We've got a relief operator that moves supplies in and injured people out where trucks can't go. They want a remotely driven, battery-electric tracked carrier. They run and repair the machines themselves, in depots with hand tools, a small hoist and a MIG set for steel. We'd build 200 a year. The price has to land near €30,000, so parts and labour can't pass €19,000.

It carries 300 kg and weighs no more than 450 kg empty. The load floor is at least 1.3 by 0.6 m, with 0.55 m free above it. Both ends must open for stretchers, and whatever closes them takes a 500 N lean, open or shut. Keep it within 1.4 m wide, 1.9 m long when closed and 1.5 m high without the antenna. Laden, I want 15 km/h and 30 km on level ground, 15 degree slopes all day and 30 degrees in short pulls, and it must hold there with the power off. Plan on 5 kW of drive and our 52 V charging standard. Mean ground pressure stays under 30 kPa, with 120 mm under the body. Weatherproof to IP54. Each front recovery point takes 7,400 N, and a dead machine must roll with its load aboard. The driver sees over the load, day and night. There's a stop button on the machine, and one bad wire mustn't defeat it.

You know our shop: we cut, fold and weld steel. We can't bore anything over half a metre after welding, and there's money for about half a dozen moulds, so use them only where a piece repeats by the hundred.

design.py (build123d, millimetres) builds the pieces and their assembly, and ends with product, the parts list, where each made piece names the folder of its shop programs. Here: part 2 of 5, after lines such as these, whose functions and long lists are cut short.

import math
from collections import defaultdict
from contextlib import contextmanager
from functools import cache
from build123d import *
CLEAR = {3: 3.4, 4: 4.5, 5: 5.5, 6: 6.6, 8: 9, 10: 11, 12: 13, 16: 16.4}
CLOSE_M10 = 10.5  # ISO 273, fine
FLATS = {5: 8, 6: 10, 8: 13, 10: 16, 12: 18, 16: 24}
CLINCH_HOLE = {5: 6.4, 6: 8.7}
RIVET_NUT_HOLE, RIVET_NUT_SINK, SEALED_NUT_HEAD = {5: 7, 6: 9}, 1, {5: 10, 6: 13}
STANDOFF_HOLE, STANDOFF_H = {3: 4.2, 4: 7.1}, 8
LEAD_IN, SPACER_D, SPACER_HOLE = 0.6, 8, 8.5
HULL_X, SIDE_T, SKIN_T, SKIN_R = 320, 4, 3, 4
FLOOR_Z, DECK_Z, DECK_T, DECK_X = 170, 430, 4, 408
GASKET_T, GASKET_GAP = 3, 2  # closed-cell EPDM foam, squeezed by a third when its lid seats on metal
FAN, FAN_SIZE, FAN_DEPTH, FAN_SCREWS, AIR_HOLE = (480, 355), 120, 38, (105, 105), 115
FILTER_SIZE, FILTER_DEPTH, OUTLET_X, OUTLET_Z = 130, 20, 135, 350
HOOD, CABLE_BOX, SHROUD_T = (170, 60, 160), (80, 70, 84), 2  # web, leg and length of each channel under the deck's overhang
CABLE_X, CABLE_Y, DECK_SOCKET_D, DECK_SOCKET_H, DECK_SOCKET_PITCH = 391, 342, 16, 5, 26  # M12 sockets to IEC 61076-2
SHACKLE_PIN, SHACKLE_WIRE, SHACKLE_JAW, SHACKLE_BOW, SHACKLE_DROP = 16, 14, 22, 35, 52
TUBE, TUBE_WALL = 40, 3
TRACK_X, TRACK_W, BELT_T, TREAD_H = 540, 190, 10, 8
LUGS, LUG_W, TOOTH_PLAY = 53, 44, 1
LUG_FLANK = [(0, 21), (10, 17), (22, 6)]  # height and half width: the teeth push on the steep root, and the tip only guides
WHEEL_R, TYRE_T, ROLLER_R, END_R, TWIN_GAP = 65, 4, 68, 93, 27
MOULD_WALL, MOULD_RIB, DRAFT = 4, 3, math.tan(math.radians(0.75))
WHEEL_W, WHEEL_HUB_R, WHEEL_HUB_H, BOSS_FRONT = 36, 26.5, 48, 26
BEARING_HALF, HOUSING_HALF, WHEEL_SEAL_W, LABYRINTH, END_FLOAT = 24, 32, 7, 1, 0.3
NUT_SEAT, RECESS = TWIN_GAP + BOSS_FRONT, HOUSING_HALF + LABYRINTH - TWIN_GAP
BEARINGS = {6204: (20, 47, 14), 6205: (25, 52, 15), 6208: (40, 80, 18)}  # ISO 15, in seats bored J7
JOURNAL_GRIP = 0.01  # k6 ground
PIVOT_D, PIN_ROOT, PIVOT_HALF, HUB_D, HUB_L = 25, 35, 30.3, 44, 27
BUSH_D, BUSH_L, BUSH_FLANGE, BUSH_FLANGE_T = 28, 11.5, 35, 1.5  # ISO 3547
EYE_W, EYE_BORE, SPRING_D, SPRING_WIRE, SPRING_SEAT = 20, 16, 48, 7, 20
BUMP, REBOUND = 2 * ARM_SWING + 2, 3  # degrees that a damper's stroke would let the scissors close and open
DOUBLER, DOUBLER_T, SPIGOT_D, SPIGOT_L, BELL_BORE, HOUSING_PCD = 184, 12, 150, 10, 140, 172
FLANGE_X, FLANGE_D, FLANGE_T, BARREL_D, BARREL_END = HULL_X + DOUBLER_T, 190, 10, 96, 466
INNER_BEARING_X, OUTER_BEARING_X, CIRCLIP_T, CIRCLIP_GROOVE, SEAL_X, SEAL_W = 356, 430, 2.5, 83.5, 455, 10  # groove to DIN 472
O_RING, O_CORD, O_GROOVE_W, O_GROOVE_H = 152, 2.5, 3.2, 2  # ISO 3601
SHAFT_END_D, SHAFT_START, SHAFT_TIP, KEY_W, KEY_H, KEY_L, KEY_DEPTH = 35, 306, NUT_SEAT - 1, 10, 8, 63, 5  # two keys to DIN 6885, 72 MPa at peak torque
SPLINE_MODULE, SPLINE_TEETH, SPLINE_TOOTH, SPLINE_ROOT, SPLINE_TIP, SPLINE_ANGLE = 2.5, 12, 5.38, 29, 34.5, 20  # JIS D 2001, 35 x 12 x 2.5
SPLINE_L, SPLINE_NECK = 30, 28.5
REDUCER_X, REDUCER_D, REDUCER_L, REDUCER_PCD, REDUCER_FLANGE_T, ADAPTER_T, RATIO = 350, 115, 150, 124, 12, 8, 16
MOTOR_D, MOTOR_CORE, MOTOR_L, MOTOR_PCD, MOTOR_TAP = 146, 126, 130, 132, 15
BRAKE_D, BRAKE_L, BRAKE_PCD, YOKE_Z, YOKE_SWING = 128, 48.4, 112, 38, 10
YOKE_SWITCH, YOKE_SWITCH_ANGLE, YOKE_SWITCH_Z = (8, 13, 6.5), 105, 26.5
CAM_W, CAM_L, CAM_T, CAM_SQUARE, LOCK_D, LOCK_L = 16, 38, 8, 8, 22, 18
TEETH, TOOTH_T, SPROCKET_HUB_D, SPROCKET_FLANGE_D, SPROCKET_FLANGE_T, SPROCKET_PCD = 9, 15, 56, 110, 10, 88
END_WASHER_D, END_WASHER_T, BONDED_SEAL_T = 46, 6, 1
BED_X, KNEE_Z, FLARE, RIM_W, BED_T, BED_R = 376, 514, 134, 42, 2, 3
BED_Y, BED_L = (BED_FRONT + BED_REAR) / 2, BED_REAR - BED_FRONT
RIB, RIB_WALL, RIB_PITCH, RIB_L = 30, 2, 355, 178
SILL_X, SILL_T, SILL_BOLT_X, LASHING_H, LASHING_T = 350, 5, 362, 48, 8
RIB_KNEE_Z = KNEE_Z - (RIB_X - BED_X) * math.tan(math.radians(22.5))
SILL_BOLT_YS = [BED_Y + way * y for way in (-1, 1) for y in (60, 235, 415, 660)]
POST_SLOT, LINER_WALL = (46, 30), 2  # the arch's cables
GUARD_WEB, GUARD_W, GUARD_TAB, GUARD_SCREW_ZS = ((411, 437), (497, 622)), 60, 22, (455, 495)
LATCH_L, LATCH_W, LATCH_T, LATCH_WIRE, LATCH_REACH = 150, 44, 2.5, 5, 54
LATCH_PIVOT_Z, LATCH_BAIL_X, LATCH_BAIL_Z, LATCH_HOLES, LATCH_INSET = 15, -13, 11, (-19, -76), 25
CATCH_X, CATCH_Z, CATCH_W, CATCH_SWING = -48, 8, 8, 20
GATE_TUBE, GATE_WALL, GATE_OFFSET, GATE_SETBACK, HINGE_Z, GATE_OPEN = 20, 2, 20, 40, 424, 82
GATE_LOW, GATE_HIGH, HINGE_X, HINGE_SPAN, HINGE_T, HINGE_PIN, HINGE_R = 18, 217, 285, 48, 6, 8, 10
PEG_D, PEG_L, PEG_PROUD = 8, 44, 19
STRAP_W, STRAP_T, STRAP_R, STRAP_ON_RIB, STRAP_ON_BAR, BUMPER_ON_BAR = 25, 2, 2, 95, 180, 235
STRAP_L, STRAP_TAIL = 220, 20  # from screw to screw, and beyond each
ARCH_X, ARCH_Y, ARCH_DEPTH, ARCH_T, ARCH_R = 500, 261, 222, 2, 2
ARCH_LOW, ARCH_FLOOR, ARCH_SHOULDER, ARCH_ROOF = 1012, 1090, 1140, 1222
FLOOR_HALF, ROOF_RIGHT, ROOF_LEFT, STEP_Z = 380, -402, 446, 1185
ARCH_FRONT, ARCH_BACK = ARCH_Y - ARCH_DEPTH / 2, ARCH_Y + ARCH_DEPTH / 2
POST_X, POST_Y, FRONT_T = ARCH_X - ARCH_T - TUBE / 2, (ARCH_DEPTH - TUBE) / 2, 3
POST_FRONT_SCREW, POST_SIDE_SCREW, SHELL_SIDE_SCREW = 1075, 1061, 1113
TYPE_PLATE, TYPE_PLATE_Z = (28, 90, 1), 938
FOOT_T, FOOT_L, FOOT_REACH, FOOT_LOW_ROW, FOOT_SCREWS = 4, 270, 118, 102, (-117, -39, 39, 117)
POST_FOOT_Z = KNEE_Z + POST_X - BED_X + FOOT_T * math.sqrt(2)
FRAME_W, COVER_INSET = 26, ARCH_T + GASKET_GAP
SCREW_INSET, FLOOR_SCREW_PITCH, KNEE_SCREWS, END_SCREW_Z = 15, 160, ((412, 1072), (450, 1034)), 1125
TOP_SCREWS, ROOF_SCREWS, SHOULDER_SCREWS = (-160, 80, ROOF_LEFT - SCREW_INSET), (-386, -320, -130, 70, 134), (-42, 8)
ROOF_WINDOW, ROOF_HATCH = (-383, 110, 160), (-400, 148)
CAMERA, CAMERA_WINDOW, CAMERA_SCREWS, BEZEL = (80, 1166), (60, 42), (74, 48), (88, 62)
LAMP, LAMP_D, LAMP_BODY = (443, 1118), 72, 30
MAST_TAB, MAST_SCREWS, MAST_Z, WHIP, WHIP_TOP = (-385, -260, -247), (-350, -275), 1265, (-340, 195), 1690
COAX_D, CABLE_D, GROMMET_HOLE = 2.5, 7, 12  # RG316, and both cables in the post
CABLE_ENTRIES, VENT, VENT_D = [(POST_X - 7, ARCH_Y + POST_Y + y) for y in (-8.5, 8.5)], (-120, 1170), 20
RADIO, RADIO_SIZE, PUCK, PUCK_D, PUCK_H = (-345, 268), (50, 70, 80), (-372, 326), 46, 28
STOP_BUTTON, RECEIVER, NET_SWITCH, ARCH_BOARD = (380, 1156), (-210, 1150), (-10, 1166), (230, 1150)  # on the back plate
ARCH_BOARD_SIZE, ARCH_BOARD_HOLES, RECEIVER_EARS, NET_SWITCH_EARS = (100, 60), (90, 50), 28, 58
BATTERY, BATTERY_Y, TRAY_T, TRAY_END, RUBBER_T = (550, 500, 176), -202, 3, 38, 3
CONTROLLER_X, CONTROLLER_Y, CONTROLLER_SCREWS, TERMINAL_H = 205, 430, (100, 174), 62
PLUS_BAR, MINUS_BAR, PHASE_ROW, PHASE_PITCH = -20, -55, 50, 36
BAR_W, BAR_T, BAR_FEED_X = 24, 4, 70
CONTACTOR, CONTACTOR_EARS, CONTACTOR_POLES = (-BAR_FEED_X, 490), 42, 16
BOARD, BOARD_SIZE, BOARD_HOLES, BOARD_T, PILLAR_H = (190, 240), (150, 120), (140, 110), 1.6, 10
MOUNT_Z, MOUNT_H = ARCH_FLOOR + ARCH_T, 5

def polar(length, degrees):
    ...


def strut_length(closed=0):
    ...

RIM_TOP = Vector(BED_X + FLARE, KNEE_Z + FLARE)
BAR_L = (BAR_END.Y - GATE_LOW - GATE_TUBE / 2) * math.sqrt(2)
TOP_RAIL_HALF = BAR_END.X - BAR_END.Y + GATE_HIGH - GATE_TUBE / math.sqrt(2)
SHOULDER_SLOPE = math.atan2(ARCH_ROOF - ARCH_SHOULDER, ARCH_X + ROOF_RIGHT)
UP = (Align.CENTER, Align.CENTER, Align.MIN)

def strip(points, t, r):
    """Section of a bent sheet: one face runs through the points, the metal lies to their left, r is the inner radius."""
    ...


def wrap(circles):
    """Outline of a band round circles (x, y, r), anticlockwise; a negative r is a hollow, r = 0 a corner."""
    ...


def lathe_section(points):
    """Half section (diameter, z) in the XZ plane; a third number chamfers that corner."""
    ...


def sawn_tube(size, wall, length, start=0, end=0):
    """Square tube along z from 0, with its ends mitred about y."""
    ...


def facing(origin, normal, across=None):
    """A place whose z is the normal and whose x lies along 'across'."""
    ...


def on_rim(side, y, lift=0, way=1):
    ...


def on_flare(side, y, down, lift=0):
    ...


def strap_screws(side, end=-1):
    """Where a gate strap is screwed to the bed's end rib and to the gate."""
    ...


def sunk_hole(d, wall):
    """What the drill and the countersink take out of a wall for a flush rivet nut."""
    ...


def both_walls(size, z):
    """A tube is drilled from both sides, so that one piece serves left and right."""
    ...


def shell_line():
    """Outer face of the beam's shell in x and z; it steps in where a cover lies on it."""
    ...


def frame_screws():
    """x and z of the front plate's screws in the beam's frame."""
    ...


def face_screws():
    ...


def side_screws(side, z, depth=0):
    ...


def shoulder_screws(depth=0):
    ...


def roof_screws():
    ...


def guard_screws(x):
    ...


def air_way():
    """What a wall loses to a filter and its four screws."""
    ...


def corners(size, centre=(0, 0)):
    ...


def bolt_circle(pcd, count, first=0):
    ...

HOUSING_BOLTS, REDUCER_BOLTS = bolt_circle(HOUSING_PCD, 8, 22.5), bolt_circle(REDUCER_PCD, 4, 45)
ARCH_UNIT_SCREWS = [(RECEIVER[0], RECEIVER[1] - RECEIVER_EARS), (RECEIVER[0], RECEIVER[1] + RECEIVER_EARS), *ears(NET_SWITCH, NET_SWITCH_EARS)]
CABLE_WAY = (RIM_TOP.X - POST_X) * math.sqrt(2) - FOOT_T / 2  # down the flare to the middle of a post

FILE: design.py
# ---------------------------------------------------------------- drive

@cache
def make_drive_housing():
    """z = 0 is the flange's seat. The reducer seats on the floor of the bell, and pilots in the inner bearing's bore."""
    _, seat, width = BEARINGS[6208]
    floor, end = REDUCER_X - FLANGE_X, BARREL_END - FLANGE_X
    inner, outer = INNER_BEARING_X + width - FLANGE_X, OUTER_BEARING_X - FLANGE_X
    groove = outer + width
    with BuildPart() as housing:
        revolve(lathe_section([(seat, floor, 1), (BELL_BORE, floor), (BELL_BORE, -SPIGOT_L, 1), (SPIGOT_D, -SPIGOT_L, 1), (SPIGOT_D, 0), (FLANGE_D, 0, LEAD_IN), (FLANGE_D, FLANGE_T, 1),
                               (SPIGOT_D, FLANGE_T), (SPIGOT_D, floor + FLANGE_T, 2), (BARREL_D, floor + FLANGE_T, 3), (BARREL_D, end, 1), (seat, end, 1),
                               (seat, groove + CIRCLIP_T + 0.15), (CIRCLIP_GROOVE, groove + CIRCLIP_T + 0.15), (CIRCLIP_GROOVE, groove), (seat, groove),
                               (seat, outer), (seat - 8, outer), (seat - 8, inner), (seat, inner)]), Axis.Z)
        add(make_ring(O_RING, O_RING + 2 * O_GROOVE_W, O_GROOVE_H), mode=Mode.SUBTRACT)
        with Locations(*HOUSING_BOLTS, *REDUCER_BOLTS):
            Hole(CLEAR[8] / 2)
    return housing.part


def spline(play=0):
    """Section of the involute spline; the hub's is larger by the play."""
    pitch_r, pressure = SPLINE_MODULE * SPLINE_TEETH / 2, math.radians(SPLINE_ANGLE)
    root, tip = SPLINE_ROOT / 2 + 5 * play, SPLINE_TIP / 2 + 5 * play

    def flank(r, way):
        roll = math.acos(pitch_r * math.cos(pressure) / r)
        return polar(r, way * math.degrees((SPLINE_TOOTH + play) / 2 / pitch_r + math.tan(pressure) - pressure - math.tan(roll) + roll))

    radii = (root - 0.2, (root + tip) / 2, tip + 0.2)
    with BuildSketch() as tooth:
        with BuildLine():
            for way in (-1, 1):
                ThreePointArc(*(flank(r, way) for r in radii))
            for r in radii[::2]:
                Line(flank(r, -1), flank(r, 1))
        make_face()
    with BuildSketch() as section:
        Circle(root)
        with PolarLocations(0, SPLINE_TEETH):
            add(tooth.sketch)
        Circle(tip, mode=Mode.INTERSECT)
    return section.sketch


@cache
def make_drive_shaft():
    """z = 0 is the track's middle. The end bolt clamps the wheels' bushes and the hub to the shoulder."""
    d, _, width = BEARINGS[6208]
    start, inner, outer, end = SHAFT_START - TRACK_X, INNER_BEARING_X - TRACK_X, OUTER_BEARING_X - TRACK_X, SHAFT_TIP
    seat, journal, neck = SHAFT_END_D + JOURNAL_GRIP, d + JOURNAL_GRIP, SPLINE_NECK
    with BuildPart() as shaft:
        revolve(lathe_section([(0, start), (SPLINE_TIP, start, 1), (SPLINE_TIP, start + SPLINE_L), (neck, start + SPLINE_L), (neck, inner - 2),
                               (journal, inner - 2, 1), (journal, inner + width), (d + 8, inner + width), (d + 8, outer), (journal, outer), (journal, -NUT_SEAT, 0.3),
                               (seat, -NUT_SEAT), (seat, end, 1), (10, end), (10, end - 20), (8.5, end - 20), (8.5, end - 25), (0, end - 26.5)]), Axis.Z)
        with BuildSketch(Plane.XY.offset(start)):
            Circle(d / 2)
            add(spline(), mode=Mode.SUBTRACT)
        extrude(amount=SPLINE_L, mode=Mode.SUBTRACT)
        with BuildSketch(*(Plane(place) for place in key_seats())):
            SlotOverall(KEY_L, KEY_W)
        extrude(amount=KEY_H, mode=Mode.SUBTRACT)
    return shaft.part


def key_seats():
    return [facing((way * (SHAFT_END_D / 2 - KEY_DEPTH), 0, 0), (way, 0, 0), (0, 0, 1)) for way in (-1, 1)]


def keyed_bore(d, width, reach):
    with BuildSketch() as bore:
        Circle(d / 2)
        Rectangle(reach, width, align=(Align.MIN, Align.CENTER))
    return bore.sketch


KEYWAY_TOP = SHAFT_END_D / 2 + 3.3  # DIN 6885


@cache
def make_sprocket_hub():
    half = [(SPROCKET_FLANGE_D, SPROCKET_FLANGE_T / 2, LEAD_IN), (SPROCKET_HUB_D, SPROCKET_FLANGE_T / 2), (SPROCKET_HUB_D, HOUSING_HALF, 1), (SHAFT_END_D, HOUSING_HALF, LEAD_IN)]
    with BuildPart() as hub:
        revolve(lathe_section([(p[0], -p[1], *p[2:]) for p in half[::-1]] + half), Axis.Z)
        Box(2 * KEYWAY_TOP, KEY_W, 2 * HOUSING_HALF, mode=Mode.SUBTRACT)
        with Locations(*bolt_circle(SPROCKET_PCD, 6)):
            Hole(10 / 2)
    return hub.part


@cache
def make_tooth_plate():
    """Each pocket follows a drive lug's root flanks, and stands back from its tip. The pitch on the belt's cords is the belt's own."""
    root, knee, tip = (Vector(END_R - height, half + TOOTH_PLAY) for height, half in LUG_FLANK)
    flank = [root * 2 - knee, knee + (knee - root) * 0.3, tip - Vector(3, 0)]
    with BuildPart() as plate:
        with BuildSketch() as outline:
            Circle(END_R - 0.5)
            with PolarLocations(0, TEETH):
                Polygon(*flank, *((p.X, -p.Y) for p in flank[::-1]), align=None, mode=Mode.SUBTRACT)
            fillet(outline.vertices(), 3)
        extrude(amount=TOOTH_T)
        Hole(SPROCKET_HUB_D / 2 + 0.15)
        with Locations(*bolt_circle(SPROCKET_PCD, 6)):
            Hole(CLOSE_M10 / 2)
    return plate.part


@cache
def make_end_washer():
    with BuildPart() as washer:
        Cylinder(END_WASHER_D / 2, END_WASHER_T, align=UP)
        Hole(CLEAR[10] / 2)
    return washer.part


@cache
def make_release_cam():
    """A quarter turn spreads the hand releases of both brakes; its flat ends keep it there."""
    with BuildPart() as cam:
        with BuildSketch():
            RectangleRounded(CAM_W, CAM_L, 5)
            Rectangle(CAM_SQUARE + 0.2, CAM_SQUARE + 0.2, mode=Mode.SUBTRACT)
        extrude(amount=CAM_T)
    return cam.part


# ---------------------------------------------------------------- bed and gates

def latch_place(side, end):
    return on_rim(side, BED_Y + end * (BED_L / 2 - LATCH_INSET), way=end)


def foot_screws(side, middle, lift=0):
    return [on_rim(side, middle + y, lift) for y in FOOT_SCREWS], [on_flare(side, middle + y, FOOT_LOW_ROW, lift) for y in FOOT_SCREWS]


@cache
def make_bed_skin(side):
    with BuildPart() as skin:
        extrude(Plane.XZ.offset(-BED_Y) * strip([RIM_TOP + polar(RIM_W, -45), RIM_TOP, (BED_X, KNEE_Z), (BED_X, DECK_Z + SILL_T)], BED_T, BED_R), BED_L / 2, both=True)
        with Locations(*sum(foot_screws(1, ARCH_Y), []), *(latch_place(1, end) * Pos(x, 0) for end in (-1, 1) for x in LATCH_HOLES)):
            Hole(CLEAR[6] / 2, BED_T + 1)
        with BuildSketch(*(Plane(on_flare(1, ARCH_Y + y, CABLE_WAY)) for y in (-POST_Y, POST_Y))):  # cable way and drain of each post
            SlotOverall(*POST_SLOT, rotation=90)
        extrude(amount=-BED_T, mode=Mode.SUBTRACT)
        if side < 0:
            mirror(about=Plane.YZ, mode=Mode.REPLACE)
        else:
            with Locations(*guard_screws(BED_X)):
                Hole(CLEAR[5] / 2, BED_T + 1)
    return skin.part


@cache
def make_bed_sill():
    """Reaches into the bed, where it is bolted down from above. The notch clears the deck's sockets, or drains."""
    with BuildPart() as sill:
        with BuildSketch():
            with Locations((SILL_X, BED_Y)):
                Rectangle(DECK_X - SILL_X, BED_L, align=(Align.MIN, Align.CENTER))
            with Locations(*((SILL_BOLT_X, y) for y in SILL_BOLT_YS)):
                Circle(CLEAR[8] / 2, mode=Mode.SUBTRACT)
            with Locations((DECK_X, CABLE_Y)):
                RectangleRounded(2 * RIB, GUARD_W - 2 * SHROUD_T, 5, mode=Mode.SUBTRACT)
        extrude(amount=SILL_T / 2, both=True)
    return sill.part


@cache
def make_lashing_eye():
    """Bridges the corner between sill and wall in front of a rib."""
    reach, bar = BED_X - SILL_X, 10
    with BuildPart() as eye:
        with BuildSketch() as outline:
            Polygon((0, 0), (reach, 0), (reach, LASHING_H - bar), (0, LASHING_H - bar + reach), align=None)
            fillet(outline.vertices().sort_by_distance((reach, LASHING_H))[0], 2 * bar)
            RectangleRounded(2 * (reach - bar), 2 * (LASHING_H - bar), bar, mode=Mode.SUBTRACT)
        extrude(amount=LASHING_T / 2, both=True)
    return eye.part


@cache
def make_cable_guard():
    """Covers the arch's plugs and cables from the deck to the foot of their post."""
    low, high = (Vector(p) for p in GUARD_WEB)
    way, half, bend = (high - low).normalized(), GUARD_W / 2, 2 * SHROUD_T
    inward, wall = Vector(-way.Y, way.X), BED_X + BED_T
    top, toe = high + inward * (bend + 1), low + inward * (bend + 1)
    knee = Vector(wall + bend + 1, top.Y - top.X + wall + bend + 1)
    with BuildPart() as guard:
        web = Plane((low.X, CABLE_Y, low.Y), x_dir=(0, 1, 0), z_dir=(way.X, 0, way.Y))
        extrude(web * strip([(-half, 80), (-half, 0), (half, 0), (half, 80)], SHROUD_T, SHROUD_T), (high - low).length)
        with BuildSketch(Plane.XZ.offset(-CABLE_Y)):
            Polygon(low, high, top, knee, (knee.X, toe.Y), toe, align=None)
        extrude(amount=half, both=True, mode=Mode.INTERSECT)
        tab = extrude(Plane.XY.offset(toe.Y) * strip([(wall, CABLE_Y + half + GUARD_TAB), (wall, CABLE_Y + half - SHROUD_T), (knee.X, CABLE_Y + half - SHROUD_T)], SHROUD_T, SHROUD_T), GUARD_SCREW_ZS[1] + 12 - toe.Y)
        mirror(tab, Plane.XZ.offset(-CABLE_Y))
        with Locations(*guard_screws(wall)):
            Hole(CLINCH_HOLE[5] / 2, SHROUD_T + 1)
    return guard.part


@cache
def make_rib_leg():
    return sawn_tube(RIB, RIB_WALL, RIB_KNEE_Z - DECK_Z - SILL_T, end=-22.5)


@cache
def make_flare_rib(drilled):
    with BuildPart() as rib:
        add(sawn_tube(RIB, RIB_WALL, RIB_L, start=22.5))
        if drilled:
            with Locations(*both_walls(RIB, STRAP_ON_RIB)):
                add(sunk_hole(5, RIB_WALL), mode=Mode.SUBTRACT)
    return rib.part


@cache
def make_gate_top_rail():
    return sawn_tube(GATE_TUBE, GATE_WALL, 2 * TOP_RAIL_HALF, start=-45, end=45)


@cache
def make_gate_low_rail():
    return sawn_tube(GATE_TUBE, GATE_WALL, 2 * BED_X)


@cache
def make_gate_bar():
    return sawn_tube(GATE_TUBE, GATE_WALL, GATE_HIGH - GATE_LOW - GATE_TUBE)


@cache
def make_gate_end_bar():
    with BuildPart() as bar:
        add(sawn_tube(GATE_TUBE, GATE_WALL, BAR_L, start=45))
        with Locations(*both_walls(GATE_TUBE, STRAP_ON_BAR)):
            add(sunk_hole(5, GATE_WALL), mode=Mode.SUBTRACT)
    return bar.part


@cache
def make_gate_lug():
    face = GATE_OFFSET - GATE_TUBE / 2
    with BuildPart() as lug:
        extrude(wrap([(0, 0, HINGE_R - 0.5), (GATE_LOW + 10, face - 4, 0), (GATE_LOW + 10, face, 0), (GATE_LOW - 10, face, 0)]), HINGE_T / 2, both=True)
        Hole(CLEAR[HINGE_PIN] / 2)
    return lug.part


@cache
def make_catch_peg():
    with BuildPart() as peg:
        Cylinder(PEG_D / 2, PEG_L, align=UP)
    return peg.part


@cache
def make_gate_strap(side):
    """Taut webbing with a tab folded onto the rib and one onto the gate. Origin at the rib's screw."""
    origin = strap_screws(1)[0].position
    seats = [Plane(Pos(-origin) * place) for place in strap_screws(1)]
    way = (seats[1].origin - seats[0].origin).normalized()
    normal = Vector(1, 0, 0.8).cross(-way).normalized()
    inward = [(seat.z_dir * seat.z_dir.dot(normal) - normal).normalized() for seat in seats]
    folds = [seat.origin + towards * 10 for seat, towards in zip(seats, inward)]
    way = (folds[1] - folds[0]).normalized()
    normal = (normal - way * normal.dot(way)).normalized()
    outer, ends = STRAP_R + STRAP_T, []
    with BuildPart() as strap:
        for seat, fold, along in zip(seats, folds, (way, -way)):
            crease, angle = normal.cross(seat.z_dir).normalized(), normal.get_angle(seat.z_dir)
            skew = crease.cross(along).length
            start = fold + along * (outer * math.tan(math.radians(angle / 2)) / skew)
            a, b = (start + crease * (k * STRAP_W / 2 / skew) for k in (-1, 1))
            section, hinge = Face(Wire.make_polygon([a, b, b + normal * STRAP_T, a + normal * STRAP_T])), Axis(start + normal * outer, crease)
            revolve(section, hinge, angle)
            extrude(section.rotate(hinge, angle), 28, dir=seat.z_dir.cross(crease))
            ends += [a, b]
        extrude(Face(Wire.make_polygon(ends)), STRAP_T, dir=normal)
        with Locations(*seats):
            Hole(SPACER_HOLE / 2, STRAP_T + 0.5)
        if side < 0:
            mirror(about=Plane.YZ, mode=Mode.REPLACE)
    return strap.part


@cache
def make_folded_strap(side):
    """The same webbing at the shut rear gate, doubled between rib and end bar. Origin at the rib's screw."""
    on_rib, on_gate = (seat.position for seat in strap_screws(1, 1))
    plane = Plane(((on_gate.X - on_rib.X) / 2, 0, (on_gate.Z - on_rib.Z) / 2), x_dir=(1, 0, 1), z_dir=(0, 1, 0))
    apart = plane.to_local_coords(plane.origin + on_gate - on_rib)
    leg, half = (STRAP_L - math.pi * (apart.Z - STRAP_T) / 2) / 2, STRAP_W / 2
    with BuildPart() as strap:
        for way, z in ((-1, 0), (1, apart.Z - STRAP_T)):
            tip = Vector(STRAP_TAIL, way * apart.Y / 2 * (1 + STRAP_TAIL / leg))
            with BuildSketch(plane.offset(z)):
                Polygon((-leg, -half), tip - Vector(0, half), tip + Vector(0, half), (-leg, half), align=None)
                with Locations((way * apart.X / 2, way * apart.Y / 2)):
                    Circle(SPACER_HOLE / 2, mode=Mode.SUBTRACT)
            extrude(amount=STRAP_T)
        fold = plane.from_local_coords((-leg, 0, apart.Z / 2))
        with BuildSketch(Plane(fold, x_dir=plane.x_dir, z_dir=plane.y_dir)):
            Circle(apart.Z / 2)
            Circle(apart.Z / 2 - STRAP_T, mode=Mode.SUBTRACT)
            Rectangle(apart.Z, apart.Z, align=(Align.MIN, Align.CENTER), mode=Mode.SUBTRACT)
        extrude(amount=half, both=True)
        if side < 0:
            mirror(about=Plane.YZ, mode=Mode.REPLACE)
    return strap.part


# ---------------------------------------------------------------- arch

@cache
def make_arch_foot():
    with BuildPart() as foot:
        extrude(Plane.XZ * strip([RIM_TOP - polar(FOOT_REACH, 45), RIM_TOP, RIM_TOP + polar(RIM_W - 4, -45)], FOOT_T, BED_R + BED_T), FOOT_L / 2, both=True)
        with Locations(*sum(foot_screws(1, 0), [])):
            Hole(CLEAR[6] / 2 + 0.2, FOOT_T + 1)
        with BuildSketch(*(Plane(on_flare(1, y, CABLE_WAY)) for y in (-POST_Y, POST_Y))):
            SlotOverall(*POST_SLOT, rotation=90)
        extrude(amount=FOOT_T, mode=Mode.SUBTRACT)
    return foot.part


@cache
def make_arch_post():
    with BuildPart() as post:
        add(sawn_tube(TUBE, TUBE_WALL, ARCH_FLOOR - POST_FOOT_Z, start=45))
        with Locations(*post_holes()):
            add(sunk_hole(5, TUBE_WALL), mode=Mode.SUBTRACT)
    return post.part


def post_holes():
    return [*(Pos(X=ARCH_X - SCREW_INSET - POST_X) * wall for wall in both_walls(TUBE, POST_FRONT_SCREW - POST_FOOT_Z)), facing((TUBE / 2, 0, POST_SIDE_SCREW - POST_FOOT_Z), (1, 0, 0))]


@cache
def make_type_plate():
    with BuildPart() as plate:
        with BuildSketch():
            RectangleRounded(*TYPE_PLATE[:2], 2)
        extrude(amount=TYPE_PLATE[2])
    return plate.part


@cache
def make_arch_floor():
    """Closes the beam from below and caps the four posts."""
    with BuildPart() as floor:
        with BuildSketch():
            with Locations((0, ARCH_BACK)):
                Rectangle(2 * (ARCH_X - COVER_INSET), ARCH_DEPTH - COVER_INSET, align=(Align.CENTER, Align.MAX))
            with Locations(*CABLE_ENTRIES):
                Circle(GROMMET_HOLE / 2, mode=Mode.SUBTRACT)
        extrude(amount=ARCH_T)
    return floor.part


def roof_window():
    with BuildSketch() as window:
        with Locations((sum(ROOF_WINDOW[:2]) / 2, ARCH_Y)):
            RectangleRounded(ROOF_WINDOW[1] - ROOF_WINDOW[0], ROOF_WINDOW[2], 6)
    return window.sketch


@cache
def make_arch_shell():
    """Roof and both ends of the beam in one piece."""
    with BuildPart() as shell:
        extrude(Plane.XZ.offset(-ARCH_BACK) * strip(shell_line(), ARCH_T, ARCH_R), ARCH_DEPTH - COVER_INSET)
        extrude(Plane.XY.offset(ARCH_ROOF) * roof_window(), -ARCH_T, mode=Mode.SUBTRACT)
        with Locations(*sum(shell_nuts(), [])):
            Hole(RIVET_NUT_HOLE[5] / 2, ARCH_T + 1)
    return shell.part


def shell_nuts():
    return [[Pos(*p, ARCH_ROOF) for p in roof_screws()], shoulder_screws(COVER_INSET), *(side_screws(side, SHELL_SIDE_SCREW, COVER_INSET) for side in (-1, 1))]


def frame_band():
    """The rim of the beam's open front."""
    left, *top, right = shell_line()
    with BuildSketch() as band:
        Polygon((left[0], ARCH_FLOOR), *top, (right[0], ARCH_FLOOR), align=None)
        offset(amount=-FRAME_W, kind=Kind.INTERSECTION, mode=Mode.SUBTRACT)
        fillet(band.vertices().filter_by(lambda v: v.Y > MOUNT_Z), ARCH_R + ARCH_T)
        with Locations(LAMP):
            Circle(LAMP_BODY / 2 + 4.5, mode=Mode.SUBTRACT)
    return band.sketch


@cache
def make_arch_frame():
    """Seats the front gasket; its knees brace the front posts."""
    post = POST_X - TUBE / 2
    with BuildPart() as frame:
        with BuildSketch():
            Polygon((FLOOR_HALF, ARCH_FLOOR), (post - 4, ARCH_LOW + 4), (post, ARCH_LOW + 4), (post, ARCH_FLOOR), align=None)
            mirror(about=Plane.YZ)
            add(frame_band())
            with Locations(*frame_screws()):
                Circle(RIVET_NUT_HOLE[5] / 2, mode=Mode.SUBTRACT)
        extrude(amount=ARCH_T, dir=(0, 0, 1))
    return frame.part


@cache
def make_front_gasket():
    with BuildPart() as gasket:
        extrude(frame_band(), GASKET_T)
        with Locations(*frame_screws()):
            Hole(SEALED_NUT_HEAD[5] / 2 + 0.5)
    return gasket.part


def arch_outline():
    knee = FLOOR_HALF + ARCH_FLOOR - ARCH_LOW
    with BuildSketch() as outline:
        Polygon((-ARCH_X, ARCH_LOW), (-knee, ARCH_LOW), (-FLOOR_HALF, ARCH_FLOOR), (FLOOR_HALF, ARCH_FLOOR), (knee, ARCH_LOW), (ARCH_X, ARCH_LOW),
                (ARCH_X, ARCH_SHOULDER), (ROOF_LEFT, STEP_Z), (ROOF_LEFT, ARCH_ROOF), (ROOF_RIGHT, ARCH_ROOF), (-ARCH_X, ARCH_SHOULDER), align=None)
        fillet(outline.vertices(), ARCH_R + ARCH_T)
    return outline.sketch


@cache
def make_arch_front():
    with BuildPart() as plate:
        extrude(arch_outline(), FRONT_T)
        with BuildSketch():
            for d, spots in ((CLEAR[5] + 0.3, face_screws()), (CLEAR[4], corners(CAMERA_SCREWS, CAMERA)), (LAMP_BODY + 0.4, [LAMP])):
                with Locations(*spots):
                    Circle(d / 2)
            with Locations(CAMERA):
                RectangleRounded(*CAMERA_WINDOW, 4)
        extrude(amount=FRONT_T, mode=Mode.SUBTRACT)
    return plate.part


@cache
def make_arch_back():
    with BuildPart() as plate:
        extrude(arch_outline(), ARCH_T)
        for d, spots in ((22.3, [STOP_BUTTON]), (VENT_D + 0.4, [VENT]), (STANDOFF_HOLE[3], corners(ARCH_BOARD_HOLES, ARCH_BOARD)), (STANDOFF_HOLE[4], ARCH_UNIT_SCREWS)):  # 22.3: IEC 60947-5-1
            with Locations(*spots):
                Hole(d / 2)
    return plate.part


@cache
def make_side_cover():
    with BuildPart() as cover:
        with BuildSketch():
            with Locations((0, ARCH_LOW)):
                RectangleRounded(ARCH_DEPTH - 0.6, ARCH_SHOULDER - ARCH_LOW - 3, 2, align=(Align.CENTER, Align.MIN))
                Trapezoid(2 * POST_Y - TUBE, 16, 55, align=(Align.CENTER, Align.MIN), mode=Mode.SUBTRACT)  # relief between the posts
            with Locations(*((y, z) for y in (-POST_Y, POST_Y) for z in (POST_SIDE_SCREW, SHELL_SIDE_SCREW))):
                Circle(CLEAR[5] / 2 + 0.15, mode=Mode.SUBTRACT)
        extrude(amount=ARCH_T)
    return cover.part


@cache
def make_shoulder_cover():
    with BuildPart() as cover:
        with BuildSketch():
            RectangleRounded((ARCH_X + ROOF_RIGHT) / math.cos(SHOULDER_SLOPE), ARCH_DEPTH - 0.6, 2)
            with Locations(*((x, y) for x in SHOULDER_SCREWS for y in (-POST_Y, POST_Y))):
                Circle(CLEAR[5] / 2 + 0.15, mode=Mode.SUBTRACT)
        extrude(amount=ARCH_T)
    return cover.part


def hatch_outline(holes):
    with BuildSketch() as outline:
        with Locations((sum(ROOF_HATCH) / 2, ARCH_Y)):
            RectangleRounded(ROOF_HATCH[1] - ROOF_HATCH[0], ARCH_DEPTH + 3, 3)
        with Locations(*roof_screws()):
            Circle(holes / 2, mode=Mode.SUBTRACT)
    return outline.sketch


@cache
def make_roof_hatch():
    with BuildPart() as hatch:
        extrude(hatch_outline(CLEAR[5]), SKIN_T)
        for spot, d in ((RADIO, 25.4), (PUCK, 12.4), (WHIP, GROMMET_HOLE)):
            with Locations(spot):
                Hole(d / 2)
    return hatch.part


@cache
def make_roof_gasket():
    with BuildPart() as gasket:
        extrude(hatch_outline(SEALED_NUT_HEAD[5] + 1), GASKET_T)
        extrude(roof_window(), GASKET_T, mode=Mode.SUBTRACT)
    return gasket.part


@cache
def make_whip_bracket():
    face, foot, (right, left, heel) = ARCH_FRONT - FRONT_T, ARCH_ROOF - FRAME_W, MAST_TAB
    with BuildPart() as bracket:
        extrude(Plane.YZ.offset(right) * strip([(face, foot), (face, MAST_Z - SKIN_T), (WHIP[1] + 22, MAST_Z - SKIN_T)], SKIN_T, SKIN_R), left - right, dir=(1, 0, 0))
        with BuildSketch(Plane.XZ.offset(-face)):
            Polygon((left, foot), (heel, foot), (heel, ARCH_ROOF), (left, MAST_Z - SKIN_T - SKIN_R - 1), align=None)
        extrude(amount=SKIN_T)
        with Locations(*(facing((x, face, ARCH_ROOF - SCREW_INSET), (0, 1, 0)) for x in MAST_SCREWS)):
            Hole(CLEAR[5] / 2, SKIN_T + 1)
        with Locations((*WHIP, MAST_Z)):
            Hole(CLEAR[16] / 2, SKIN_T + 1)
    return bracket.part


@cache
def make_camera_bezel():
    with BuildPart() as bezel:
        with BuildSketch():
            RectangleRounded(*BEZEL, 5)
            RectangleRounded(*CAMERA_WINDOW, 4, mode=Mode.SUBTRACT)
            with GridLocations(*CAMERA_SCREWS, 2, 2):
                Circle(CLEAR[4] / 2, mode=Mode.SUBTRACT)
        extrude(amount=ARCH_T)
    return bezel.part


def bare_board(size, holes):
    with BuildPart() as board:
        Box(*size, BOARD_T, align=UP)
        with GridLocations(*holes, 2, 2):
            Hole(3.2 / 2)
    return board.part


@cache
def make_control_board():
    return bare_board(BOARD_SIZE, BOARD_HOLES)


@cache
def make_arch_board():
    return bare_board(ARCH_BOARD_SIZE, ARCH_BOARD_HOLES)


# ---------------------------------------------------------------- bought parts

def hexagon(flats, z=0):
    with BuildSketch(Plane.XY.offset(z)) as outline:
        RegularPolygon(flats / 2, 6, major_radius=False)
    return outline.sketch


def shank(d, length):
    return lathe_section([(0, -length), (d, -length, min(0.6, 0.12 * d)), (d, 0), (0, 0)])


@cache
def make_hex_bolt(d, length):
    head, flats = {6: 4, 8: 5.3, 10: 6.4, 16: 10}[d], FLATS[d]
    with BuildPart() as bolt:
        extrude(hexagon(flats), head)
        revolve(lathe_section([(0, 0), (1.2 * flats, 0), (1.2 * flats, head, 0.11 * flats), (0, head)]), Axis.Z, mode=Mode.INTERSECT)
        revolve(shank(d, length), Axis.Z)
    return bolt.part


@cache
def make_grease_bolt():
    with BuildPart() as bolt:
        add(make_hex_bolt(10, 16))
        revolve(lathe_section([(0, 6), (7, 6), (7, 8), (4.8, 9.5), (4.8, 11), (6.5, 12.5), (6.5, 13.5), (4.5, 16), (0, 16)]), Axis.Z)  # cone nipple, DIN 71412
        Hole(2 / 2)
    return bolt.part


@cache
def make_button_screw(d, length):
    across, head, key = {4: (7.6, 2.2, 2.5), 5: (9.5, 2.75, 3), 6: (10.5, 3.3, 4)}[d]
    with BuildPart() as screw:
        revolve(lathe_section([(0, 0), (across, 0), (across, 0.15 * head), (0.85 * across, 0.55 * head), (0.5 * across, head), (0, head)]), Axis.Z)
        revolve(shank(d, length), Axis.Z)
        extrude(hexagon(key, 0.4 * head), head, mode=Mode.SUBTRACT)
    return screw.part


@cache
def make_cap_screw(d, length):
    across, key = {3: (5.5, 2.5), 4: (7, 3), 6: (10, 5), 8: (13, 6)}[d]
    with BuildPart() as screw:
        revolve(lathe_section([(0, 0), (across, 0), (across, d, d / 10), (0, d)]), Axis.Z)
        revolve(shank(d, length), Axis.Z)
        extrude(hexagon(key, 0.45 * d), d, mode=Mode.SUBTRACT)
    return screw.part


@cache
def make_flange_bolt(length):
    with BuildPart() as bolt:
        extrude(hexagon(15), 9.2)
        revolve(lathe_section([(0, 0), (22.3, 0), (22.3, 1.5), (14, 3.2), (0, 3.2)]), Axis.Z)
        revolve(shank(10, length), Axis.Z)
    return bolt.part


@cache
def make_nut(d, collar=0, flange=0):
    """A plain nut, one with a locking collar of that height, or one with a flange of that diameter."""
    height, flats = d if flange else {5: 4.7, 6: 5.2, 8: 6.8, 10: 8.4, 16: 14.8}[d], FLATS[d]
    with BuildPart() as nut:
        extrude(hexagon(flats), height)
        if collar:
            with Locations((0, 0, height)):
                Cone(0.47 * flats, 0.4 * flats, collar, align=UP)
        if flange:
            revolve(lathe_section([(0, 0), (flange, 0), (flange, 0.15 * d), (flats - 1, 0.32 * d), (0, 0.32 * d)]), Axis.Z)
        Hole(d / 2)
    return nut.part


@cache
def make_panel_nut(d, flats, height=5):
    with BuildPart() as nut:
        extrude(hexagon(flats), height)
        Hole(d / 2)
    return nut.part


@cache
def make_ring(bore, outer, height):
    with BuildPart() as ring:
        Cylinder(outer / 2, height, align=UP)
        if bore:
            Hole(bore / 2)
    return ring.part


@cache
def make_clinch_nut(d):
    across, height = {5: (8.7, 2), 6: (11, 4)}[d]
    with BuildPart() as nut:
        revolve(lathe_section([(d, -0.9), (CLINCH_HOLE[d], -0.9), (CLINCH_HOLE[d], 0), (across, 0), (across, height), (d, height)]), Axis.Z)
    return nut.part


RIVET_NUT_NECK, SUNK_NUT_L, SEALED_NUT_L = 4, {5: 10, 6: 12}, {5: 15, 6: 19}  # as set; the collar that folds out behind the wall is left off

@cache
def make_sunk_rivet_nut(d):
    body, neck, end = RIVET_NUT_HOLE[d], -RIVET_NUT_NECK, -SUNK_NUT_L[d]
    with BuildPart() as nut:
        revolve(lathe_section([(d, end), (body, end, 0.4), (body, -RIVET_NUT_SINK), (body + 2 * RIVET_NUT_SINK, 0), (d + 0.6, 0), (d + 0.6, neck), (d, neck)]), Axis.Z)
    return nut.part


@cache
def make_sealed_nut(d):
    """Its closed end keeps water out, and a cover seats on its head."""
    body, head, neck, end = RIVET_NUT_HOLE[d], SEALED_NUT_HEAD[d], -RIVET_NUT_NECK, -SEALED_NUT_L[d]
    with BuildPart() as nut:
        revolve(lathe_section([(0, end), (body, end, 0.4), (body, 0), (head, 0), (head, GASKET_GAP), (1.2 * d, GASKET_GAP), (1.2 * d, neck), (d, neck), (d, end + 2), (0, end + 2)]), Axis.Z)
    return nut.part


@cache
def make_hub_plug():
    """Its barbs are drawn as the hub's bore folds them."""
    mouth, sleeve, depth = 2 * (WHEEL_HUB_R - MOULD_WALL + DRAFT * WHEEL_HUB_H), 43, 17
    barbs = [point for z in (-15, -10, -5) for point in ((sleeve, z - 1.5), (mouth + 2 * DRAFT * z, z), (mouth + 2 * DRAFT * (z + 2), z + 2), (sleeve, z + 2))]
    with BuildPart() as plug:
        revolve(lathe_section([(0, 2), (sleeve - 3.2, 2), (sleeve - 3.2, -depth), (sleeve, -depth), *barbs, (sleeve, 0), (50, 0), (50, 5, 1.5), (0, 5)]), Axis.Z)
    return plug.part


@cache
def make_pillar():
    with BuildPart() as pillar:
        extrude(hexagon(5.5), PILLAR_H)
        revolve(shank(3, 6), Axis.Z)
        with Locations((0, 0, PILLAR_H)):
            Hole(3 / 2, 7)
    return pillar.part


@cache
def make_bearing_ring(bearing, outer):
    bore, outside, width = BEARINGS[bearing]
    race = bore + 0.32 * (outside - bore)
    with BuildPart() as ring:
        revolve(lathe_section([(race + 0.1, 0), (outside, 0, 0.3), (outside, width, 0.3), (race + 0.1, width)] if outer else [(bore, 0, 0.3), (race, 0), (race, width), (bore, width, 0.3)]), Axis.Z)
    return ring.part


@cache
def make_pivot_bush():
    depth = BUSH_L - BUSH_FLANGE_T
    with BuildPart() as bush:
        revolve(lathe_section([(PIVOT_D, -depth), (BUSH_D, -depth, 0.5), (BUSH_D, 0), (BUSH_FLANGE, 0), (BUSH_FLANGE, BUSH_FLANGE_T), (PIVOT_D, BUSH_FLANGE_T, 0.5)]), Axis.Z)
    return bush.part


PISTON_FOOT, PISTON_H = 63, 8
CYLINDER_FLOOR = PISTON_FOOT + strut_length(BUMP) - strut_length()
CYLINDER_HEAD = PISTON_FOOT + PISTON_H + strut_length(-REBOUND) - strut_length()


def damper_end(section):
    """An eye along x at the origin, its spring seat, and the turned section that stands on it."""
    seat = SPRING_SEAT
    with BuildPart() as end:
        Cylinder(EYE_BORE / 2 + 4, EYE_W, rotation=(0, 90, 0))
        revolve(lathe_section([(0, 9), (14, 9), (14, 12), (EYE_W, 14.5), (32, 14.5), (32, seat - 3), (SPRING_D - 4, seat - 3), (SPRING_D - 4, seat), (33, seat), (33, seat + 4), *section]), Axis.Z)
        Cylinder(EYE_BORE / 2 + 0.02, EYE_W, rotation=(0, 90, 0), mode=Mode.SUBTRACT)
    return end.part


@cache
def make_damper_body():
    return damper_end([(28, SPRING_SEAT + 4), (28, CYLINDER_HEAD + 4), (10.1, CYLINDER_HEAD + 4), (10.1, CYLINDER_HEAD), (18.1, CYLINDER_HEAD), (18.1, CYLINDER_FLOOR), (0, CYLINDER_FLOOR)])


@cache
def make_damper_rod():
    tip = strut_length() - PISTON_FOOT
    return damper_end([(29, SPRING_SEAT + 4), (29, SPRING_SEAT - 2.5), (10, SPRING_SEAT - 2.5), (10, tip - PISTON_H), (18, tip - PISTON_H), (18, tip), (0, tip)])


@cache
def make_key():
    with BuildPart() as key:
        with BuildSketch():
            SlotOverall(KEY_L, KEY_W)
        extrude(amount=KEY_H)
    return key.part


@cache
def make_circlip():
    with BuildPart() as clip:
        add(make_ring(70, CIRCLIP_GROOVE, CIRCLIP_T))
        with Locations((CIRCLIP_GROOVE / 2, 0)):
            Box(30, 16, 10, mode=Mode.SUBTRACT)
    return clip.part


@cache
def make_shaft_seal(bore, outer, width):
    with BuildPart() as seal:
        revolve(lathe_section([(bore, 1), (bore + 5, 1), (bore + 5, width - 2.5), (outer - 5, width - 2.5), (outer - 5, 0), (outer, 0, LEAD_IN), (outer, width),
                               (bore, width), (bore, width - 1), (bore + 2, width / 2), (bore, 2)]), Axis.Z)
    return seal.part


@cache
def make_o_ring(bore, cord, gap):
    """Lies in a gap that starts at z = 0."""
    with BuildPart() as ring:
        with Locations((0, 0, gap / 2)):
            Torus((bore + cord) / 2, cord / 2)
    return ring.part


@cache
def make_reducer_case():
    """z = 0 seats in the drive housing; the motor's adapter is at the other end. Both planet stages are left out."""
    spigot, pilot = INNER_BEARING_X - REDUCER_X - END_FLOAT, BEARINGS[6208][1] - 0.03  # short of the bearing, which floats
    with BuildPart() as case:
        revolve(lathe_section([(36.2, 4 - REDUCER_L), (90, 4 - REDUCER_L), (90, -REDUCER_L), (MOTOR_D, -REDUCER_L), (MOTOR_D, ADAPTER_T - REDUCER_L), (REDUCER_D, ADAPTER_T - REDUCER_L), (REDUCER_D, 0),
                               (pilot, 0), (pilot, spigot, LEAD_IN), (70, spigot), (70, 3.4), (44, 3.4), (44, 0.1), (55.2, 0.1), (55.2, -46), (98, -46), (98, -76.2), (88, -76.2), (88, -105.3), (36.2, -105.3)]), Axis.Z)
        with BuildSketch():
            Rectangle(REDUCER_D + 1, REDUCER_D + 1)
            Circle(BELL_BORE / 2 - 1, mode=Mode.INTERSECT)
            Circle(55, mode=Mode.SUBTRACT)
            with Locations(*REDUCER_BOLTS):
                Circle(8 / 2, mode=Mode.SUBTRACT)
        extrude(amount=-REDUCER_FLANGE_T)
        with Locations(*bolt_circle(MOTOR_PCD, 4)):
            Hole(CLEAR[8] / 2)
    return case.part


@cache
def make_reducer_output():
    with BuildPart() as carrier:
        revolve(lathe_section([(0, -66), (24.2, -66), (24.2, -76), (96, -76), (96, -46.2), (55, -46.2), (55, 0), (0, 0)]), Axis.Z)
        extrude(spline(0.04), SHAFT_START - REDUCER_X - 1, dir=(0, 0, 1), mode=Mode.SUBTRACT)
    return carrier.part


@cache
def make_reducer_input():
    with BuildPart() as sleeve:
        revolve(lathe_section([(0, 0), (36, 0), (36, 40), (24, 40), (24, 79.3), (0, 79.3)]), Axis.Z)
        extrude(keyed_bore(19, 6, 12.3), 37, mode=Mode.SUBTRACT)
    return sleeve.part


MOTOR_FLAT, MOTOR_LEAD_Z, MOTOR_HALL_Z = MOTOR_CORE / 2 + 1, -100, -70


@cache
def make_motor_case():
    """z = 0 is the flange's face. The leads leave along x from a flat, where they lie while the drive is slid into the hull."""
    flange, shield = MOTOR_TAP + 1, 14
    with BuildPart() as case:
        revolve(lathe_section([(20.2, -MOTOR_L), (MOTOR_D, -MOTOR_L), (MOTOR_D, 0), (89.95, 0), (89.95, 3, LEAD_IN), (20.2, 3), (20.2, -shield), (71, -shield), (71, shield - MOTOR_L), (20.2, shield - MOTOR_L)]), Axis.Z)
        with Locations(*((0, 0, -z) for z in range(flange + 6, MOTOR_L - shield, 9))):  # between the fins
            add(make_ring(MOTOR_CORE, MOTOR_D + 2, 6), mode=Mode.SUBTRACT)
        with Locations((MOTOR_FLAT, 0, -MOTOR_L)):
            Box(10, 44, 70, align=(Align.MAX, Align.CENTER, Align.MIN))
            Box(20, MOTOR_D, 70, align=(Align.MIN, Align.CENTER, Align.MIN), mode=Mode.SUBTRACT)
        with Locations(*bolt_circle(MOTOR_PCD, 4)):
            Hole(8 / 2, MOTOR_TAP)
        with Locations(*((*p, -MOTOR_L) for p in bolt_circle(BRAKE_PCD, 3))):
            Hole(6 / 2, shield)
    return case.part


@cache
def make_motor_rotor():
    with BuildPart() as rotor:
        revolve(lathe_section([(0, -MOTOR_L - 28), (20, -MOTOR_L - 28, LEAD_IN), (20, 14.1 - MOTOR_L), (70, 14.1 - MOTOR_L), (70, -14.1), (20, -14.1), (20, 4), (19, 4), (19, 40, LEAD_IN), (0, 40)]), Axis.Z)
        with Locations((9, 0, 22), (9.5, 0, -MOTOR_L - 14)):  # keys
            Box(6, 6, 22)
    return rotor.part


@cache
def make_brake_body():
    """The hand release opens the microswitch on its side. The switch's lever is left out."""
    with BuildPart() as body:
        revolve(lathe_section([(44, 10.1), (BRAKE_D, 10.1), (BRAKE_D, 18), (BRAKE_D - 4, 18), (BRAKE_D - 4, 19), (BRAKE_D, 19), (BRAKE_D, BRAKE_L, 2), (44, BRAKE_L)]), Axis.Z)
        with Locations(*(facing((0, way * BRAKE_D / 2, YOKE_Z), (0, 1, 0)) for way in (-1, 1))):
            Cylinder(3, 13)
        with Locations(Rot(Z=YOKE_SWITCH_ANGLE) * Pos(BRAKE_D / 2 - 1, 0, YOKE_SWITCH_Z)):
            Box(*YOKE_SWITCH, align=(Align.MIN, Align.CENTER, Align.MAX))
        with PolarLocations(BRAKE_PCD / 2, 3):
            Cylinder(11 / 2, 11, align=UP)
            Hole(6.4 / 2)
    return body.part


@cache
def make_brake_yoke():
    """The brake's hand release, with a short finger in place of its handle. The brake's springs return it."""
    inner, half = BRAKE_D / 2 + 3, 7
    reach = REDUCER_X - REDUCER_L - MOTOR_L - CAM_W / 2 - YOKE_Z
    with BuildPart() as yoke:
        with Locations((0, 0, -half)):
            add(make_ring(2 * inner, 2 * inner + 6, 2 * half))
        split(bisect_by=Plane.YZ.offset(half), keep=Keep.BOTTOM)
        with Locations((-inner, 0, -half)):
            Box(6, 16, reach + half, align=(Align.MAX, Align.CENTER, Align.MIN))
        with Locations(Plane.XZ):
            Hole(3.05)
    return yoke.part


@cache
def make_brake_disc():
    with BuildPart() as disc:
        Cylinder(95 / 2, 9.9, align=UP)
        Cylinder(38 / 2, 25, align=UP)
        extrude(keyed_bore(20, 6, 12.8), 25, mode=Mode.SUBTRACT)
    return disc.part


@cache
def make_release_spindle():
    """z = 0 lies on the outside of the tail plate."""
    with BuildPart() as spindle:
        revolve(lathe_section([(0, -LOCK_L), (14, -LOCK_L), (14, 5.1), (20, 5.1), (20, 7), (0, 7)]), Axis.Z)
        extrude(hexagon(13, 7), 8)
        with Locations(facing((0, 0, 0.5 - LOCK_L - CAM_T), (0, 0, -1), (1, 0, 0))):
            Box(CAM_SQUARE, CAM_SQUARE, CAM_T, align=(Align.CENTER, Align.CENTER, Align.MAX))
            Hole(5 / 2, 13)
    return spindle.part


@cache
def make_fan():
    """Its impeller is drawn as one with the frame."""
    with BuildPart() as fan:
        with BuildSketch():
            RectangleRounded(FAN_SIZE, FAN_SIZE, 6)
            add(air_way(), mode=Mode.SUBTRACT)
        extrude(amount=FAN_DEPTH)
        with Locations((0, 0, FAN_DEPTH)):
            Cylinder(26, FAN_DEPTH - 3, align=(Align.CENTER, Align.CENTER, Align.MAX))
            with PolarLocations(0, 2, 0, 180):
                Box(AIR_HOLE + 2, 5, 3, align=(Align.CENTER, Align.CENTER, Align.MAX))
        with Locations((0, 0, FAN_DEPTH / 2)), PolarLocations(38, 5):
            Box(32, 30, 1.5, rotation=(50, 0, 0))
    return fan.part


@cache
def make_air_filter():
    """Its louvres shed water toward -y. The mat behind them is left out."""
    mat = FILTER_DEPTH - 8
    with BuildPart() as frame:
        with BuildSketch():
            RectangleRounded(FILTER_SIZE, FILTER_SIZE, 6)
        extrude(amount=FILTER_DEPTH)
        chamfer(frame.edges().group_by(Axis.Z)[-1], 2)
        Cylinder(AIR_HOLE / 2, mat, align=UP, mode=Mode.SUBTRACT)
        with Locations((0, 0, mat + 4)), GridLocations(0, 13, 1, 8):
            Box(92, 7, 20, rotation=(45, 0, 0), mode=Mode.SUBTRACT)
        with GridLocations(*FAN_SCREWS, 2, 2):
            Hole(4 / 2, 10)
    return frame.part


@cache
def make_shackle_bow():
    """The pin lies along x, the bow hangs toward -y."""
    leg, waist = (SHACKLE_JAW + SHACKLE_WIRE + 2) / 2, 9
    turn = math.degrees(math.acos((leg + waist) / (SHACKLE_BOW + waist)))
    neck = Vector(0, -SHACKLE_DROP) + polar(SHACKLE_BOW + waist, turn)
    flank = Vector(0, -SHACKLE_DROP) + polar(SHACKLE_BOW, turn)
    with BuildPart() as bow:
        with BuildLine() as path:
            TangentArc((leg, neck.Y), flank, tangent=(0, -1))
            ThreePointArc(flank, (0, -SHACKLE_DROP - SHACKLE_BOW), (-flank.X, flank.Y))
            TangentArc((-leg, neck.Y), (-flank.X, flank.Y), tangent=(0, -1))
        with BuildSketch(Plane((leg, neck.Y, 0), z_dir=(0, -1, 0))):
            Circle(SHACKLE_WIRE / 2)
        sweep(path=path.line)
        with Locations((-leg, 0), (leg, 0)):
            Cylinder(20, SHACKLE_WIRE + 2, rotation=(0, 90, 0))
        Cylinder(SHACKLE_PIN / 2, 4 * leg, rotation=(0, 90, 0), mode=Mode.SUBTRACT)
    return bow.part


@cache
def make_shackle_pin():
    half = SHACKLE_JAW / 2 + SHACKLE_WIRE + 2
    with BuildPart() as pin:
        revolve(lathe_section([(0, -half - 2), (SHACKLE_PIN, -half - 2, 1), (SHACKLE_PIN, half), (24, half), (24, half + 4, 1), (0, half + 4)]), Axis.Z)
        with Locations(facing((0, 0, half + 11), (0, 1, 0))):
            Cylinder(10, 7)
            Hole(3.5)
    return pin.part


PIN_HALF, RETAINER_D, RETAINER_DROP = HINGE_SPAN / 2 + HINGE_T, 3, 48
RETAINER_LEGS = (-PIN_HALF - 1.8, PIN_HALF + 3.5)


@cache
def make_hinge_pin():
    with BuildPart() as pin:
        revolve(lathe_section([(0, -PIN_HALF - 7), (HINGE_PIN, -PIN_HALF - 7, 1), (HINGE_PIN, PIN_HALF), (14, PIN_HALF), (14, PIN_HALF + 7, 1), (0, PIN_HALF + 7)]), Axis.Z)
        with Locations(*(facing((0, 0, z), (1, 0, 0)) for z in RETAINER_LEGS)):
            Hole(RETAINER_D / 2)
    return pin.part


@cache
def make_pin_retainer():
    tip, head = RETAINER_LEGS
    with BuildPart() as wire:
        with BuildLine() as path:
            FilletPolyline((-7, 0, head), (RETAINER_DROP - 14, 0, head), (RETAINER_DROP, 0, head - 12), (RETAINER_DROP, 0, tip + 12), (RETAINER_DROP - 14, 0, tip), (-7, 0, tip), radius=6)
        with BuildSketch(Plane((-7, 0, head), z_dir=(1, 0, 0))):
            Circle(RETAINER_D / 2)
        sweep(path=path.line)
    return wire.part


LEVER_W, LEVER_R = LATCH_W - 2 * LATCH_WIRE - 2, 12


@cache
def make_latch_base():
    wide, ear, tail = LEVER_W - 2 * LATCH_T - 0.3, LEVER_R - LATCH_T - 0.3, 86
    with BuildPart() as base:
        with BuildSketch(Plane.XZ):
            with Locations((0, LATCH_PIVOT_Z)):
                Circle(ear)
            Rectangle(2 * ear, LATCH_PIVOT_Z, align=(Align.CENTER, Align.MIN))
        extrude(amount=wide / 2, both=True)
        Box(3 * ear, wide - 2 * LATCH_T, 100, mode=Mode.SUBTRACT)
        with Locations(((ear - tail) / 2, 0)):
            Box(tail + ear, wide, LATCH_T, align=UP)
        with Locations(*((x, 0) for x in LATCH_HOLES)):
            Hole(6.5 / 2)
        with Locations((0, 0, LATCH_PIVOT_Z)):
            Cylinder(3, LEVER_W + 1, rotation=(90, 0, 0))
        with Locations(*((CATCH_X, way * (CATCH_W + LATCH_T + 0.3) / 2) for way in (-1, 1))):
            Box(10, LATCH_T, CATCH_Z + 5, align=UP)
        with Locations((CATCH_X, 0, CATCH_Z)):
            Cylinder(2, CATCH_W + 2, rotation=(90, 0, 0))
    return base.part


@cache
def make_latch_lever():
    top, tail = LATCH_PIVOT_Z + LEVER_R, LATCH_REACH - LATCH_L
    with BuildPart() as lever:
        extrude(Plane.XZ * wrap([(0, LATCH_PIVOT_Z, LEVER_R), (tail + 3, top - 3, 3), (LATCH_BAIL_X, LATCH_BAIL_Z, 6)]), LEVER_W / 2, both=True)
        with Locations((0, 0, top - LATCH_T - 50), (LATCH_L, 0, top)):
            Box(2 * LATCH_L, LEVER_W - 2 * LATCH_T, 100, mode=Mode.SUBTRACT)
        with Locations(*((x, 0, top) for x in LATCH_HOLES)):  # the driver reaches the screws through the lever
            Hole(6)
        with Locations((CATCH_X - 2.5, 0, top)):
            Box(18, CATCH_W + 1, 2 * LATCH_T + 1, align=(Align.MIN, Align.CENTER, Align.CENTER), mode=Mode.SUBTRACT)
        for x, z, d in ((0, LATCH_PIVOT_Z, 6), (LATCH_BAIL_X, LATCH_BAIL_Z, LATCH_WIRE)):
            with Locations(facing((x, 0, z), (0, 1, 0))):
                Hole(d / 2 + 0.05)
    return lever.part


@cache
def make_latch_catch():
    """A sprung hook that comes up through the lever and holds it down."""
    top = LATCH_PIVOT_Z + LEVER_R + 0.3 - CATCH_Z
    with BuildPart() as catch:
        with BuildSketch(Plane.XZ):
            Circle(4.5)
            Polygon((2, 0), (2, top + 6), (-1, top + 6), (-6, top + 1), (-6, top), (-2, top), (-2, 0), align=None)
            Circle(2.05, mode=Mode.SUBTRACT)
        extrude(amount=CATCH_W / 2, both=True)
    return catch.part


@cache
def make_latch_bail():
    half, back, nose = (LATCH_W - LATCH_WIRE) / 2, LATCH_BAIL_X - LATCH_WIRE, LATCH_REACH - LATCH_WIRE / 2
    with BuildPart() as bail:
        with BuildLine(Plane.XY.offset(LATCH_BAIL_Z)) as path:
            FilletPolyline((back, -half), (nose, -half), (nose, half), (back, half), radius=1.3 * LATCH_WIRE)
        with BuildSketch(Plane((back, -half, LATCH_BAIL_Z), z_dir=(1, 0, 0))):
            Circle(LATCH_WIRE / 2)
        sweep(path=path.line)
        with Locations(*(facing((LATCH_BAIL_X, side * half, LATCH_BAIL_Z), (0, -side, 0)) for side in (-1, 1))):
            Cylinder(LATCH_WIRE / 2 - 0.05, 6, align=UP)
    return bail.part


def eared_case(size, reach, thick, screw):
    """A case on a base whose two ears take screws."""
    with BuildPart() as case:
        with BuildSketch():
            RectangleRounded(*size[:2], 4)
        extrude(amount=size[2])
        with BuildSketch():
            SlotCenterToCenter(2 * reach, 3 * screw)
            with Locations((-reach, 0), (reach, 0)):
                Circle(CLEAR[screw] / 2, mode=Mode.SUBTRACT)
        extrude(amount=thick)
    return case.part


# Electric units
COMPUTER_SIZE, CONVERTER_SIZE, FUSE_SIZE, RECEIVER_SIZE, NET_SWITCH_SIZE, EAR_T = (140, 100, 50), (74, 74, 32), (40, 90, 24), (44, 70, 20), (104, 50, 28), 4
CONTROLLER_SIZE, CAMERA_DEPTH, LAMP_DEPTH, CONTACTOR_R, CHARGE_NECK, STOP_DEPTH = (130, 160, 52), 60, 36, 31, 26, 47
# Width, height and depth that each standard plug takes up in its socket
PLUGS = {"SB175": (54, 25, 22), "XT60": (15.5, 8.2, 8), "Superseal 2": (14, 13, 12), "Superseal 4": (26, 13, 12), "Superseal 6": (38, 13, 12),
         "RJ45": (13.5, 13, 13), "Micro-Fit 2x1": (6.9, 3.9, 6), "Micro-Fit 2x2": (6.9, 6.9, 6), "SMA": (8, 8, 4)}


def socket(kind, at, out):
    return kind, facing(at, out, (1, 0, 0))


SOCKETS = {
    "Battery": {name: socket(kind, (x, BATTERY[1] / 2, z), (0, 1, 0)) for name, kind, x, z in (("power", "SB175", 0, 72), ("charge", "XT60", 80, 40), ("can", "Superseal 4", 148, 50))},
    "Motor controller": {"can": socket("Superseal 4", (0, -CONTROLLER_SIZE[1] / 2, 34), (0, -1, 0)), "hall": socket("Superseal 6", (0, CONTROLLER_SIZE[1] / 2, 34), (0, 1, 0))},
    "Computer": {"power": socket("Micro-Fit 2x2", (45, -COMPUTER_SIZE[1] / 2, 24), (0, -1, 0)), "network": socket("RJ45", (55, COMPUTER_SIZE[1] / 2, 28), (0, 1, 0))},
    "Network switch": {"power": socket("Micro-Fit 2x1", (42, 0, NET_SWITCH_SIZE[2]), (0, 0, 1)), **{f"port {k + 1}": socket("RJ45", (19 * k - 38, 0, NET_SWITCH_SIZE[2]), (0, 0, 1)) for k in range(4)}},
    "Receiver": {"can": socket("Micro-Fit 2x2", (0, -RECEIVER_SIZE[1] / 2, 12), (0, -1, 0)), "aerial": socket("SMA", (0, RECEIVER_SIZE[1] / 2, 12), (0, 1, 0))},
    "Camera": {"network": socket("RJ45", (0, 0, -CAMERA_DEPTH), (0, 0, -1))},
    "Lamp": {"power": socket("Superseal 2", (0, 0, -LAMP_DEPTH), (0, 0, -1))},
}


def sockets(piece):
    """The hollows of a unit's sockets."""
    with BuildPart() as hollows:
        for kind, place in SOCKETS[piece].values():
            with Locations(place):
                Box(*(size + 0.4 for size in PLUGS[kind]), align=(Align.CENTER, Align.CENTER, Align.MAX))
            with Locations(place * Pos(Z=-1)):  # contacts
                Box(0.6 * PLUGS[kind][0], 1.5, 30, align=(Align.CENTER, Align.CENTER, Align.MAX), mode=Mode.SUBTRACT)
    return hollows.part


@cache
def make_finned_unit(size, reach, piece=None):
    with BuildPart() as unit:
        add(eared_case(size, reach, EAR_T, 5))
        with Locations((0, 0, size[2])), GridLocations(10, 0, size[0] // 10 - 1, 1):
            Box(5, size[1], 12, mode=Mode.SUBTRACT)
        if piece:
            add(sockets(piece), mode=Mode.SUBTRACT)
    return unit.part


@cache
def make_controller():
    with BuildPart() as controller:
        Box(CONTROLLER_SIZE[0], CONTROLLER_SCREWS[1] + 16, EAR_T, align=UP)
        with BuildSketch():
            RectangleRounded(*CONTROLLER_SIZE[:2], 8)
        extrude(amount=CONTROLLER_SIZE[2])
        with Locations((0, PLUS_BAR), (0, MINUS_BAR), *((k * PHASE_PITCH, PHASE_ROW) for k in (-1, 0, 1))):
            Cylinder(8, TERMINAL_H, align=UP)
            with Locations((0, 0, TERMINAL_H)):
                Hole(6 / 2, 14)
        with GridLocations(*CONTROLLER_SCREWS, 2, 2):
            Hole(CLEAR[5] / 2)
        add(sockets("Motor controller"), mode=Mode.SUBTRACT)
    return controller.part


@cache
def make_contactor():
    top = TERMINAL_H + BAR_T
    with BuildPart() as contactor:
        add(eared_case((66, 66, 8), CONTACTOR_EARS, EAR_T, 5))
        Cylinder(CONTACTOR_R, top - 8, align=UP)
        with Locations((0, -CONTACTOR_POLES), (0, CONTACTOR_POLES)):
            Cylinder(9, top, align=UP)
            with Locations((0, 0, top)):
                Hole(8 / 2, 18)
    return contactor.part
